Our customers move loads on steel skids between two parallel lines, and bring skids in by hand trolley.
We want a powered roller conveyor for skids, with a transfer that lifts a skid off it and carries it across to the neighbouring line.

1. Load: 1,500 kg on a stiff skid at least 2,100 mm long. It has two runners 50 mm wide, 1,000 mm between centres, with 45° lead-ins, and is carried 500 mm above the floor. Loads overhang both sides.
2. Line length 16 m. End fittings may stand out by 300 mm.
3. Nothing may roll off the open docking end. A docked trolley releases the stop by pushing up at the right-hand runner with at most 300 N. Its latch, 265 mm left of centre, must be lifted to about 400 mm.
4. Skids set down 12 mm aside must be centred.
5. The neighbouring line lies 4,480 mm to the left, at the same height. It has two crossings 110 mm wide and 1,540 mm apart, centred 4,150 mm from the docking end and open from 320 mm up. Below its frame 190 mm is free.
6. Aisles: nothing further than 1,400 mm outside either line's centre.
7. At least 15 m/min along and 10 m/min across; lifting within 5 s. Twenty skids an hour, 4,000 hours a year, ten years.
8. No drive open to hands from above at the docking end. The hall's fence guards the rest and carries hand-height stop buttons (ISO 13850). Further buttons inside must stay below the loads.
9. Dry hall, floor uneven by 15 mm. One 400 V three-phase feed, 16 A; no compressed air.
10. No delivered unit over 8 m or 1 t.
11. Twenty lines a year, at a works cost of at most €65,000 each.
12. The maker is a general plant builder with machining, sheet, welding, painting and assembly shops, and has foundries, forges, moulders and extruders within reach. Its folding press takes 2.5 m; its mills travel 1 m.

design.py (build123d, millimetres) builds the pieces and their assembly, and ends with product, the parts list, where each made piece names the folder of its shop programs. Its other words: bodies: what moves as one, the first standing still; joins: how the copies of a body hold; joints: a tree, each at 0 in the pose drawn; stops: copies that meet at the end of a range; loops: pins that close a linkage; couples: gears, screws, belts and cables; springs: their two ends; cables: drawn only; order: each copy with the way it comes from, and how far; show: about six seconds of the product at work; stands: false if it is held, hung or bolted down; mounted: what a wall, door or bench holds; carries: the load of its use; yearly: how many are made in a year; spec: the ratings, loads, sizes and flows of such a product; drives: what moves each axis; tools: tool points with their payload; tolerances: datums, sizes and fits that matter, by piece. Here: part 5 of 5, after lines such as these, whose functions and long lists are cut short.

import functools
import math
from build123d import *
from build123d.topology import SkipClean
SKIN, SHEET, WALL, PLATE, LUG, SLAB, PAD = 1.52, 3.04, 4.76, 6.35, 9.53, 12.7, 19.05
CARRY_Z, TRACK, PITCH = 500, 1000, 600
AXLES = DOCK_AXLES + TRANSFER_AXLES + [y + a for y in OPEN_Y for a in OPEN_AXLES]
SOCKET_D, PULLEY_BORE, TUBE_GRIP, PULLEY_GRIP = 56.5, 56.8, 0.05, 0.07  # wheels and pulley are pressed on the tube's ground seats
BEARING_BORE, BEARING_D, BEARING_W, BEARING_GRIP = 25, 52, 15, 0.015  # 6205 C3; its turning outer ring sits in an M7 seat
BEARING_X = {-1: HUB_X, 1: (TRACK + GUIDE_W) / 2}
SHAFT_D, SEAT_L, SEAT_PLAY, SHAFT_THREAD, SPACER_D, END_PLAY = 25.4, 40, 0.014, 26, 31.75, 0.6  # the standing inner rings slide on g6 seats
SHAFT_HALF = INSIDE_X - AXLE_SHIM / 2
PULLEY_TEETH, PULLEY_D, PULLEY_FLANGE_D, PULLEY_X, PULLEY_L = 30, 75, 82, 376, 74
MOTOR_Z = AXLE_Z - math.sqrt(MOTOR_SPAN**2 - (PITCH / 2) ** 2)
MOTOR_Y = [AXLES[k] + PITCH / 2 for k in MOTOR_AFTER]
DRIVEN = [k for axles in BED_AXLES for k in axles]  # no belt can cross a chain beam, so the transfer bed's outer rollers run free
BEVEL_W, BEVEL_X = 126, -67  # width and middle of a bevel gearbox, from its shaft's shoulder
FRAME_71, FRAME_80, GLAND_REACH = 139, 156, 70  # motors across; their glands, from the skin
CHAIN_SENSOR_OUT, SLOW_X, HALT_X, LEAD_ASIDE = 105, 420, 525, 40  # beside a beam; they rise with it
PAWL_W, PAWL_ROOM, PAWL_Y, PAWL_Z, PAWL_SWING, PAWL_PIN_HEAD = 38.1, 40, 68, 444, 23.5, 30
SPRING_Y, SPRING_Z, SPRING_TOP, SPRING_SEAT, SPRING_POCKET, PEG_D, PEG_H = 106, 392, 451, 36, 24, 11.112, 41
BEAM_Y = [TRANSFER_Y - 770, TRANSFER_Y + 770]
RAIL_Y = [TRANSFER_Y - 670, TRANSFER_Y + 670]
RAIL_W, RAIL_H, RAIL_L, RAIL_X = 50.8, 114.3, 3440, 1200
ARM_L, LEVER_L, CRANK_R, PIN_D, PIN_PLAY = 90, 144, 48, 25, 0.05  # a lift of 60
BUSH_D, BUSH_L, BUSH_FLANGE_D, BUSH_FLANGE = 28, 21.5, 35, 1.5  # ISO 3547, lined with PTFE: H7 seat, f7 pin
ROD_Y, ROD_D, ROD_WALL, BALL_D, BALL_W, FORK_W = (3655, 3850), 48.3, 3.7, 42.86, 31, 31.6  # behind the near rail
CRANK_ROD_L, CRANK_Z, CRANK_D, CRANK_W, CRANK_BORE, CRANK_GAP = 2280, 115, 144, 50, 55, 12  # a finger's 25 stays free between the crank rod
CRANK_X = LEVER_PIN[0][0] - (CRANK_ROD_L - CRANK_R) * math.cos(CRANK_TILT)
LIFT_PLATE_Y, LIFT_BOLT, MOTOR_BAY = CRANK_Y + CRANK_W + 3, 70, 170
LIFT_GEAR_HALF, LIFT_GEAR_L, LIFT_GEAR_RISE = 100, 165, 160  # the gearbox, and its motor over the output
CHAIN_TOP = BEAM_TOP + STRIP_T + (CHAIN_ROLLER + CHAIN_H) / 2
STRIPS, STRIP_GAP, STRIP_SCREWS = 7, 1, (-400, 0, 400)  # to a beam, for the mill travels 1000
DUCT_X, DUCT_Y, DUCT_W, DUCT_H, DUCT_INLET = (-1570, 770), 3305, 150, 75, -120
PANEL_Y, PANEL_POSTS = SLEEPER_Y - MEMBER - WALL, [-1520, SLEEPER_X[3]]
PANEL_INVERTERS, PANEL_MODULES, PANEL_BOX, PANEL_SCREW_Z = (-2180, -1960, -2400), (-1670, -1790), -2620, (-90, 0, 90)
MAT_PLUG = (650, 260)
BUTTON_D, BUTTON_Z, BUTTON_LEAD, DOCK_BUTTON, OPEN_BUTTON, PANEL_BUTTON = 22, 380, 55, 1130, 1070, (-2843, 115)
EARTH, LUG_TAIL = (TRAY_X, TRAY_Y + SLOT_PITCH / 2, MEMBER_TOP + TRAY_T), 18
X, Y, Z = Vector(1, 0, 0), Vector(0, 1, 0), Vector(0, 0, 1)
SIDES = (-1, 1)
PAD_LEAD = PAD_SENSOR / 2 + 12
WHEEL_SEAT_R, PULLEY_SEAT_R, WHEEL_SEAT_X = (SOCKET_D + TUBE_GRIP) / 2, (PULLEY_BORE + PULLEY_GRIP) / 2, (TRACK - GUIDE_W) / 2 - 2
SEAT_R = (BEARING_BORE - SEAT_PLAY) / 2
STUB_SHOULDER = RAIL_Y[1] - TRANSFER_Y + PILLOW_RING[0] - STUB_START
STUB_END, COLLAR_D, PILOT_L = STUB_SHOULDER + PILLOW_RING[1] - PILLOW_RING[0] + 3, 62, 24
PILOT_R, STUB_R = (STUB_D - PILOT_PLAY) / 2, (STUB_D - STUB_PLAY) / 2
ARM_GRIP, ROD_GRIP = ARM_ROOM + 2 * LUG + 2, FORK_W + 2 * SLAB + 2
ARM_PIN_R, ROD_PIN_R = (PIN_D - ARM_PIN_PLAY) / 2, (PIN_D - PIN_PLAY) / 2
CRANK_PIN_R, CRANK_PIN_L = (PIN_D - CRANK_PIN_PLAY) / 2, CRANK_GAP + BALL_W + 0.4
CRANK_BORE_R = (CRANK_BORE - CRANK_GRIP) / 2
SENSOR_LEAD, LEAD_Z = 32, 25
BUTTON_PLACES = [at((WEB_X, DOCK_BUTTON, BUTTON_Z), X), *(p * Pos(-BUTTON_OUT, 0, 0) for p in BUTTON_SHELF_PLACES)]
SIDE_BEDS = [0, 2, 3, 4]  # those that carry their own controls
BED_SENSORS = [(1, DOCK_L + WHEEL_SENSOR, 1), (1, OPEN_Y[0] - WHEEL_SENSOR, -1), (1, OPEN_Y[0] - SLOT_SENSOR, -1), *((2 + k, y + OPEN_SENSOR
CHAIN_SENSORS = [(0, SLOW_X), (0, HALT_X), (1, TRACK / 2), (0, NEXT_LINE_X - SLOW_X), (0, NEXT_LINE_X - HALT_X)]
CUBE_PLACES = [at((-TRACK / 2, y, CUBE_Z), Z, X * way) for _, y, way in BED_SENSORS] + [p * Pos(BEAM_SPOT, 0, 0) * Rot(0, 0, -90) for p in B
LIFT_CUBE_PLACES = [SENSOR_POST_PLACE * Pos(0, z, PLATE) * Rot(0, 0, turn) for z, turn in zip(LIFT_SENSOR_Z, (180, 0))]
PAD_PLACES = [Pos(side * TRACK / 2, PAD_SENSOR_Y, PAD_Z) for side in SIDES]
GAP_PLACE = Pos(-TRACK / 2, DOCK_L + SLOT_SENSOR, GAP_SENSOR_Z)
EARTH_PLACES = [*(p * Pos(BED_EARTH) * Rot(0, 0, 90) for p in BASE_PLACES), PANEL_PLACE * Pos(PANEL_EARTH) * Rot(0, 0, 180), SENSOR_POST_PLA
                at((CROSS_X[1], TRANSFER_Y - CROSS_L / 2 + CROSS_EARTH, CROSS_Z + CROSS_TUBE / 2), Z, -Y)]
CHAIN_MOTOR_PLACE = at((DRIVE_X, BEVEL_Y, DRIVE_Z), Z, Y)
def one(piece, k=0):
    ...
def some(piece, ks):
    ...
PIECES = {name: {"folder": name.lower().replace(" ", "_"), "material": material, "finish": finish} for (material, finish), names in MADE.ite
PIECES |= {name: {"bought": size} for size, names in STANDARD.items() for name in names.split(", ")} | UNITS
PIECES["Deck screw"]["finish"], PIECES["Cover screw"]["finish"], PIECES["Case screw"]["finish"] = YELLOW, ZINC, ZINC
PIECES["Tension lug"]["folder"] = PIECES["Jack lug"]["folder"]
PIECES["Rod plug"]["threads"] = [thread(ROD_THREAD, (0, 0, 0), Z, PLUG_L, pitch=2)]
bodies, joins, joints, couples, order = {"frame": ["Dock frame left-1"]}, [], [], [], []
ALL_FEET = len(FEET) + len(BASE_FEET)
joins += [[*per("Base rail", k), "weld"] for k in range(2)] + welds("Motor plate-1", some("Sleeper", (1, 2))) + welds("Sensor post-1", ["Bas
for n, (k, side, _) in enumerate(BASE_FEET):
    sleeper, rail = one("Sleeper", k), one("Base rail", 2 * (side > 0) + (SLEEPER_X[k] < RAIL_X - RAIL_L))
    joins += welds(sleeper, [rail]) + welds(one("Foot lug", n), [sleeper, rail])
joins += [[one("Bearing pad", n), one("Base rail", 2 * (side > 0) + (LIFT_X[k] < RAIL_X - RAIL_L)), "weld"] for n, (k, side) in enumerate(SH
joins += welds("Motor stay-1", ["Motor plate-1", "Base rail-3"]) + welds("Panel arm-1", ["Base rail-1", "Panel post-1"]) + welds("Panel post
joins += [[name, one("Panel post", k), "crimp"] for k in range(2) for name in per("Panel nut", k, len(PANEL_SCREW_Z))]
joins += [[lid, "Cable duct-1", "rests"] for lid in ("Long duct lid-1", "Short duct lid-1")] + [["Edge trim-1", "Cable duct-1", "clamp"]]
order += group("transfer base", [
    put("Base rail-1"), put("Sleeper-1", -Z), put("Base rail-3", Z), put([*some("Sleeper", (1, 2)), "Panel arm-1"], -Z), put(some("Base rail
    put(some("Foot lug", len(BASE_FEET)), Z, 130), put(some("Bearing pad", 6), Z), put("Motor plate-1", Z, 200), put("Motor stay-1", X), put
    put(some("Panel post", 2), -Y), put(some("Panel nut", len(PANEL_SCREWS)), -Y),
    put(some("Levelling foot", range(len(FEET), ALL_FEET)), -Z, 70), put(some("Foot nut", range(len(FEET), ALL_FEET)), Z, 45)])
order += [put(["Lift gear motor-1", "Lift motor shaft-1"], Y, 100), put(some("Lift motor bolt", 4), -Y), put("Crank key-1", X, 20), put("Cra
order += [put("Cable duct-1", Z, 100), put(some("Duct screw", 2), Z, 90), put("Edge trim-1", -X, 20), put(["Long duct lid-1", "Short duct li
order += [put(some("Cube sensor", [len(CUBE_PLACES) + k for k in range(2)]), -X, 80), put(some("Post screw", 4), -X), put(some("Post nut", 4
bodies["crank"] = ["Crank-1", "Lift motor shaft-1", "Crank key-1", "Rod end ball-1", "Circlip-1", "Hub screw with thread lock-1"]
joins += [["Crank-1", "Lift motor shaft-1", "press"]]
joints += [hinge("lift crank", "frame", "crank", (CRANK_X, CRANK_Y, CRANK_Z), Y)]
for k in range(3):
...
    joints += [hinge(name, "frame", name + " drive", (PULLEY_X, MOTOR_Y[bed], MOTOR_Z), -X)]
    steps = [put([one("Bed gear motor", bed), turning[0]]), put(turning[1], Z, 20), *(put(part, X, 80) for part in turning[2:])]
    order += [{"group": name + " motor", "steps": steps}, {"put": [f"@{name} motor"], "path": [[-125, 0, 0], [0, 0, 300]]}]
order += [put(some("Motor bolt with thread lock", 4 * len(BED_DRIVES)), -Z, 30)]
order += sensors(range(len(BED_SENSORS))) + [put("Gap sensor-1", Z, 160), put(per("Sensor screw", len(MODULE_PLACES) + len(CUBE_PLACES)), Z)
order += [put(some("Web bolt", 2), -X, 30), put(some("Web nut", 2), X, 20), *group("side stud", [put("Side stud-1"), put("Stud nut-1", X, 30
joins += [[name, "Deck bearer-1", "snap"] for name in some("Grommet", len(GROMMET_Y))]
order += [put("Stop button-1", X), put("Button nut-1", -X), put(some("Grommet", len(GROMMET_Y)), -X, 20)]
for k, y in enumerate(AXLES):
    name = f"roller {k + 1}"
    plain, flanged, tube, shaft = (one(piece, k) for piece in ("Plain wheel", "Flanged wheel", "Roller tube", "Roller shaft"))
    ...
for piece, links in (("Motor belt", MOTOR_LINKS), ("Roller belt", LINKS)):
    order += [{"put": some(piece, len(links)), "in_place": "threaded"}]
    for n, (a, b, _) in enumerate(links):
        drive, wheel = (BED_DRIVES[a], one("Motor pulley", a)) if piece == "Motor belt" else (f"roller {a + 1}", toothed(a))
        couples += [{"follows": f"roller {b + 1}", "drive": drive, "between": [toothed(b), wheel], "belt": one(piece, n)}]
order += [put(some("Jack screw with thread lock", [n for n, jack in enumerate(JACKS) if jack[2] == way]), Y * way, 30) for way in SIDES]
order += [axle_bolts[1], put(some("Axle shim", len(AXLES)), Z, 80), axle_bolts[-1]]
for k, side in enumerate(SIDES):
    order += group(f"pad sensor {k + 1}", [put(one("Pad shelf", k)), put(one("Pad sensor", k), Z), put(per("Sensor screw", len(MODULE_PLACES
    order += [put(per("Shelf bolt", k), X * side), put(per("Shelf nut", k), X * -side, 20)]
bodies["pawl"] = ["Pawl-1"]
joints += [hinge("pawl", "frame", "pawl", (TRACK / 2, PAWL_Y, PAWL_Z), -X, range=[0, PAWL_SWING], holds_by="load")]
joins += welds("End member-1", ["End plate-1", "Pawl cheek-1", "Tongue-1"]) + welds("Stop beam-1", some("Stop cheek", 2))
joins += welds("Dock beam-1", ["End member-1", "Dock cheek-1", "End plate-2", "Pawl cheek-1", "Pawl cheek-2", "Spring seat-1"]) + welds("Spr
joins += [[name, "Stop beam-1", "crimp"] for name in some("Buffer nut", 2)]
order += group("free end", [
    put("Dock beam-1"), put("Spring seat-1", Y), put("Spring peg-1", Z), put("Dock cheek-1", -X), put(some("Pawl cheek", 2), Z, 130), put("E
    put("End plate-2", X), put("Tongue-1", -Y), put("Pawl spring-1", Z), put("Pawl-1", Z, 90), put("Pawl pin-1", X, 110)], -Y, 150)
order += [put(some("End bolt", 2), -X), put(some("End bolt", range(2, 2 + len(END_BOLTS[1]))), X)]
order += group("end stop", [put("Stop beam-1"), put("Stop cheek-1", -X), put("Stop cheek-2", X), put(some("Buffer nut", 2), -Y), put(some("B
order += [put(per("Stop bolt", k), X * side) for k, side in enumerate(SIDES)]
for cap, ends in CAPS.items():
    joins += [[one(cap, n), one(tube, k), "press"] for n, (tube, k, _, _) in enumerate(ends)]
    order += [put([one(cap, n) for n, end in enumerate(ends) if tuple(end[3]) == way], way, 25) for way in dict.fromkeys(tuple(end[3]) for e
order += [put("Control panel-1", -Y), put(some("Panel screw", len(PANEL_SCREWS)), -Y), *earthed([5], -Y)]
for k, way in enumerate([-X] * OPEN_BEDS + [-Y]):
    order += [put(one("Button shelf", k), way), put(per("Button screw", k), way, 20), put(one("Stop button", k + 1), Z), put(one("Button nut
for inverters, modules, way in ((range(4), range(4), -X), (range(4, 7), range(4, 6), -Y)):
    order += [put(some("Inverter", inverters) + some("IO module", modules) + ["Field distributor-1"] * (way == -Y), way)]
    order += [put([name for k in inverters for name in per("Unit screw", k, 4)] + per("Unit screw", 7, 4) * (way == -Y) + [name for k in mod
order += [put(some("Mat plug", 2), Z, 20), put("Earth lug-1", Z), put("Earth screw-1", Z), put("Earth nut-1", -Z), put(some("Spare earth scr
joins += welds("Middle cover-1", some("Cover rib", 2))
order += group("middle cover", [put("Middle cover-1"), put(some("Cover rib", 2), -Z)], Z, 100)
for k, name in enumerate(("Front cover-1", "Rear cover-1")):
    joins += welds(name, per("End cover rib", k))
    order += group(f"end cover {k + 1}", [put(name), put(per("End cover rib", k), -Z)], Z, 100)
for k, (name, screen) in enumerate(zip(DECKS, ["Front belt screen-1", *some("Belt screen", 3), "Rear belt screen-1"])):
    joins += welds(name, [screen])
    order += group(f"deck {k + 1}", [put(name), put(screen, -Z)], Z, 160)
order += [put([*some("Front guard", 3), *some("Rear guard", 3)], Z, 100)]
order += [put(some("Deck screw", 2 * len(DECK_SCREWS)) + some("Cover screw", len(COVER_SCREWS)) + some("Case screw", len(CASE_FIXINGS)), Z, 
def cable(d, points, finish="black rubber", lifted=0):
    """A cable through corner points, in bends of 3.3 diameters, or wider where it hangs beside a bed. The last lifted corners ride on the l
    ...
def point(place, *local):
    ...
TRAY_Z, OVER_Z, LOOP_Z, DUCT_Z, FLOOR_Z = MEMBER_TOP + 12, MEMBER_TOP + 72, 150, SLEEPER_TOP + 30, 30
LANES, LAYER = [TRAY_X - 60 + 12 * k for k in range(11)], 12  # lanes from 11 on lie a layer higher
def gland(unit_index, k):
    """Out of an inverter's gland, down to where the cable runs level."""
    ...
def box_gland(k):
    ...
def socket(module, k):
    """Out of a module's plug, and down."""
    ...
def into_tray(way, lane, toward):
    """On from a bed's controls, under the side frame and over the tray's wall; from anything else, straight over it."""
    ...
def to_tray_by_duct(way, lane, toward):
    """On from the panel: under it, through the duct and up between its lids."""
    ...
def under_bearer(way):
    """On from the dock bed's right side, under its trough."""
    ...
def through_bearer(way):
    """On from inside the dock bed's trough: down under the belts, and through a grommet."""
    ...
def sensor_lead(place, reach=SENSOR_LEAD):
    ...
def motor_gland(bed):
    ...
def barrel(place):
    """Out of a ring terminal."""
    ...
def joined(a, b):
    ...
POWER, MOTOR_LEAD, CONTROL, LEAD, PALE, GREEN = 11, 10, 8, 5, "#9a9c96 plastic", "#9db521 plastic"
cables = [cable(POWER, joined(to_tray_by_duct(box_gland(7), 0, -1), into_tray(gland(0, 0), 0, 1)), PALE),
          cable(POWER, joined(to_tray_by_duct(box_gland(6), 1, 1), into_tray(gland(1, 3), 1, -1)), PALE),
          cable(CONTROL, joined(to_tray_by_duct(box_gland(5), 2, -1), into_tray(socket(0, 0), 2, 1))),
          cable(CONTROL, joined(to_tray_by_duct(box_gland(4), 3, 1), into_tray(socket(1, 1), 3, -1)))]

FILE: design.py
for k in (1, 2):
    cables += [cable(POWER, joined(into_tray(gland(k, 0), 1, 1), into_tray(gland(k + 1, 3), 1, -1)), PALE), cable(CONTROL, joined(into_tray(socket(k, 0), 3, 1), into_tray(socket(k + 1, 1), 3, -1)))]
for k, bed in enumerate(SIDE_BEDS):
    way = gland(k, 1)
    cables += [cable(MOTOR_LEAD, joined(way + [Vector(-560, way[1].Y, LOOP_Z), Vector(-440, way[1].Y, OVER_Z + 15)], motor_gland(bed))), cable(CONTROL, joined(socket(k, 10), gland(k, 2)), PALE)]
cables += [cable(POWER, joined(a, b), PALE) for a, b in ((box_gland(3), gland(6, 0)), (gland(6, 3), gland(4, 0)), (gland(4, 3), gland(5, 0)))]
cables += [cable(CONTROL, joined(socket(5, 0), box_gland(2))), cable(CONTROL, joined(socket(5, 1), socket(4, 1)))]
cables += [cable(CONTROL, joined(socket(5, n), gland(k, 2)), PALE) for n, k in ((6, 5), (8, 4), (10, 6))]
way = to_tray_by_duct(gland(4, 1), 10, 1)
cables += [cable(MOTOR_LEAD, joined(way + [Vector(LANES[10], MOTOR_Y[1] - 50, TRAY_Z), Vector(LANES[10], MOTOR_Y[1] + 205, MOTOR_Z - 10)], motor_gland(1)[:1]))]
way, lift_gland = gland(5, 1), Vector(CRANK_X - FRAME_80 / 2 - GLAND_REACH, LIFT_PLATE_Y + PAD + LIFT_GEAR_L + 95, CRANK_Z + LIFT_GEAR_RISE)
x = lift_gland.X - 140
cables += [cable(MOTOR_LEAD, way + [(x, 3260, FLOOR_Z), (x, lift_gland.Y, FLOOR_Z), (x, lift_gland.Y, lift_gland.Z), lift_gland])]
way, chain_gland = gland(6, 1), point(CHAIN_MOTOR_PLACE, BEVEL_X - FRAME_80 / 2 - GLAND_REACH, 205, -10)
cables += [cable(MOTOR_LEAD, way + [(way[1].X - 60, 2960, FLOOR_Z), (chain_gland.X + 200, 2960, FLOOR_Z), (chain_gland.X, 2960, chain_gland.Z), chain_gland], lifted=2)]
for k, place in enumerate(PAD_PLACES):
    lead = sensor_lead(place, PAD_LEAD)
    lead = through_bearer(lead[:2]) if k else lead
    cables += [cable(LEAD, joined(into_tray(lead, 4 + k, 1), into_tray(socket(0, 2 + k), 4 + k, -1)))]
for k, side in enumerate(SIDES):
    x, y = side * MAT_PLUG[0], MAT_PLUG[1]
    drop = [(x, y, 7.5), (x, y + 160, 7.5), (x + side * 40, y + 270, 120), (x, y + 300, 240), Vector(side * 540, y + 300, OVER_Z)]
    cables += [cable(7, joined(into_tray(under_bearer(drop) if k else drop, 11 + k, 1), to_tray_by_duct(box_gland(14 - k), 11 + k, -1)))]
*bed_plugs, panel_plug = (point(place, 0, 0, -BUTTON_LEAD) for place in BUTTON_PLACES)
for k, p in enumerate(bed_plugs):
    lead, toward = ([p, Vector(p.X, p.Y, LOOP_Z)], -1) if k else (through_bearer([p, p - X * 35]), 1)
    cables += [cable(LEAD, joined(into_tray(lead, 13 + k, toward), to_tray_by_duct(box_gland(12 - k), 13 + k, -toward)))]
cables += [cable(LEAD, joined([panel_plug, Vector(panel_plug.X, panel_plug.Y, FLOOR_Z + LAYER)], box_gland(8)))]
cables += [cable(LEAD, joined(into_tray(sensor_lead(GAP_PLACE), 21, 1), to_tray_by_duct(socket(4, 10), 21, -1)))]
for k, (bed, y, _) in enumerate(BED_SENSORS):
    if bed == 1:
        lane, lead = 4 + k, sensor_lead(CUBE_PLACES[k])
        way = to_tray_by_duct(socket(4, 2 + k), lane, 1)
        cables += [cable(LEAD, joined(into_tray(lead, lane, -1), way) if y > DUCT_Y else joined(lead + [Vector(LANES[lane], lead[-1].Y, OVER_Z)], way[:-1]))]
    else:
        cables += [cable(LEAD, joined(into_tray(sensor_lead(CUBE_PLACES[k]), 4, -1), into_tray(socket(bed - 1, 2), 4, 1)))]
for k, (side, x) in enumerate(CHAIN_SENSORS):
    p, q, _ = sensor_lead(CUBE_PLACES[LIFTED_CUBES[k]])
    aside = q - X * math.copysign(LEAD_ASIDE, x)
    lead, way = [p, q, aside, aside - Z * 130], socket(4, 5 + k)  # it hangs on in a bow that gives with the lift
    if x > 0:
        bow, way = [Vector(aside.X - 120, q.Y, OVER_Z - 15), Vector(aside.X - 330, q.Y, OVER_Z + 20)], to_tray_by_duct(way, 7 + k, 1)
        rest = joined(into_tray(bow, 7 + k, -1), way) if side else joined(bow, way[:-2])
    else:
        rail = (RAIL_Y[0] - RAIL_W / 2 - LEAD, 100 + 10 * k)
        rest = joined([Vector(aside.X + 100, q.Y, 150), Vector(aside.X + 400, *rail)], way + [Vector(way[-1].X, 3260, FLOOR_Z), Vector(way[-1].X, *rail)])
    cables += [cable(LEAD, joined(rest[::-1], lead), lifted=len(lead))]
for k, place in enumerate(LIFT_CUBE_PLACES):
    p, q = (point(place, 0, SENSOR_LEAD + out, LEAD_Z) for out in (0, 24))
    way = socket(5, 2 + k)
    cables += [cable(LEAD, joined([p, q, Vector(q.X, 3600, q.Z), Vector(q.X + 100, 3600, 230), Vector(q.X + 100, 3400, 230)], way + [Vector(way[-1].X - 20, 3260, FLOOR_Z)]))]
cables += [cable(LEAD, joined([*into_tray(gland(0, 3), 8, -1), (LANES[8], EARTH[1] + 270, TRAY_Z)], barrel(Pos(EARTH))), GREEN)]
*bed_lugs, panel_lug, base_lug, lift_lug = map(barrel, EARTH_PLACES)
cables += [cable(LEAD, joined(to_tray_by_duct(box_gland(1), 9, -1), into_tray(bed_lugs[0], 9, 1)), GREEN)]
cables += [cable(LEAD, joined(into_tray(a, 9, 1), into_tray(b, 9, -1)), GREEN) for a, b in zip(bed_lugs, bed_lugs[1:])]
panel_lug, base_lug = (way + [Vector(way[1].X, way[1].Y, FLOOR_Z)] for way in (panel_lug, base_lug))
bow = [Vector(lift_lug[1].X + 200, 3590, z) for z in (FLOOR_Z, 260)]
cables += [cable(LEAD, joined(box_gland(0), panel_lug), GREEN), cable(LEAD, joined(panel_lug + [Vector(x, PANEL_Y - 40, FLOOR_Z) for x in (PANEL_BOX, base_lug[-1].X)], base_lug), GREEN),
           cable(LEAD, joined(base_lug + bow, lift_lug + [lift_lug[1] + X * 60]), GREEN, lifted=3)]


def fits(*faces):
    """Each face: a point on it, and its band about the size as drawn, or a plane's about its place."""
    return {"general": "ISO 2768-mK", "features": [{"at": list(at_face), "size" if isinstance(band, str) else "place": band} for *at_face, band in faces]}


PAYLOAD = 1500
TRANSFER_ROLLS = ["transfer bed", *(f"roller {k + 1}" for k in range(len(AXLES)) if k not in DRIVEN)]  # the skid turns the free rollers
product = {
    "name": "Skid roller conveyor with lifting chain transfer",
    "yearly": 20,
    "pieces": PIECES,
    "bodies": bodies,
    "joins": joins,
    "joints": joints,
    "loops": loops,
    "couples": couples,
    "stops": [{"joint": "pawl", "at": angle, "between": ["Pawl-1", stop]} for angle, stop in ((0, "Dock beam-1"), (PAWL_SWING, "Spring peg-1"))],

    "springs": [{"copy": "Pawl spring-1", "from": ["frame", [TRACK / 2, SPRING_Y, SPRING_Z]], "to": ["pawl", [TRACK / 2, SPRING_Y, SPRING_TOP]]}],
    "drives": [*({"joint": name, "by": [one("Bed gear motor", k), one("Bed motor shaft", k)], "rated": 68, "peak": 100, "speed": 294, "brake": True} for k, name in enumerate(BED_DRIVES)),
               {"joint": "lift crank", "by": ["Lift gear motor-1", "Lift motor shaft-1"], "rated": 680, "peak": 1020, "speed": 60, "brake": True},
               {"joint": "cross chains", "by": ["Chain gear motor-1", "Hollow shaft-1"], "rated": 190, "peak": 285, "speed": 216, "brake": True}],
    "tools": [{"on": "Chain-1", "at": [0, BEAM_Y[0], CHAIN_TOP], "payload_kg": PAYLOAD}],  # the two chains share it.
    "carries": [{"on": some("Plain wheel", range(1, 4)) + some("Flanged wheel", range(1, 4)), "newtons": PAYLOAD * 9.81},
                {"on": some("Wear strip", (STRIPS // 2, STRIPS + STRIPS // 2)), "newtons": PAYLOAD * 9.81}],
    "cables": cables,
    "order": order,
    "show": [{"move": {"pawl": PAWL_SWING, "dock bed": 360}, "seconds": 1.2, "steady": True},
             {"move": {"pawl": 0, "dock bed": 720, **dict.fromkeys(TRANSFER_ROLLS, 360)}, "seconds": 1.2, "steady": True},
             {"move": {"lift crank": 180}, "seconds": 1.5},
             {"move": {"cross chains": 360}, "seconds": 1.5, "steady": True},
             {"move": {"lift crank": 360}, "seconds": 1.5},
             {"move": dict.fromkeys(TRANSFER_ROLLS, 720) | dict.fromkeys(BED_DRIVES[2:], 360), "seconds": 1.2, "steady": True}],
    "tolerances": {
        "Lift arm": fits((ARM_L, BUSH_D / 2, PAD / 2, "H7")),
        "Arm pin": fits((0, ARM_PIN_R, -ARM_GRIP / 2, "js7")),
        "Stub shaft": fits((0, STUB_R, (STUB_SHOULDER + STUB_END) / 2, "h7")),
        "Crank": fits((0, CRANK_BORE_R, CRANK_W / 2, "JS7"), (CRANK_R, CRANK_PIN_R, -CRANK_GAP - BALL_W / 2, "js7")),
        "Roller tube": fits(*((0, WHEEL_SEAT_R, side * TRACK / 2, "js6") for side in SIDES), (0, PULLEY_SEAT_R, PULLEY_X + PULLEY_L / 2, "js6")),
        "Roller shaft": fits(*((0, SEAT_R, side * (SHAFT_HALF - SEAT_L / 2), "js6") for side in SIDES), *((0, SEAT_R - 3, side * SHAFT_HALF, 0.1) for side in SIDES)),
        **{wheel: fits((0, SOCKET_D / 2, 0, "JS7"), (0, (BEARING_D - BEARING_GRIP) / 2, BEARING_X[side] - (TRACK + BEARING_W) / 2, "JS7")) for wheel, side in zip(("Plain wheel", "Flanged wheel"), SIDES)}},
    "stands": False,
    "mounted": some("Levelling foot", ALL_FEET),
    "spec": {"grams": 2550000, "volts": 400, "watts": 3350, "size": [None, 16000, None]},
}
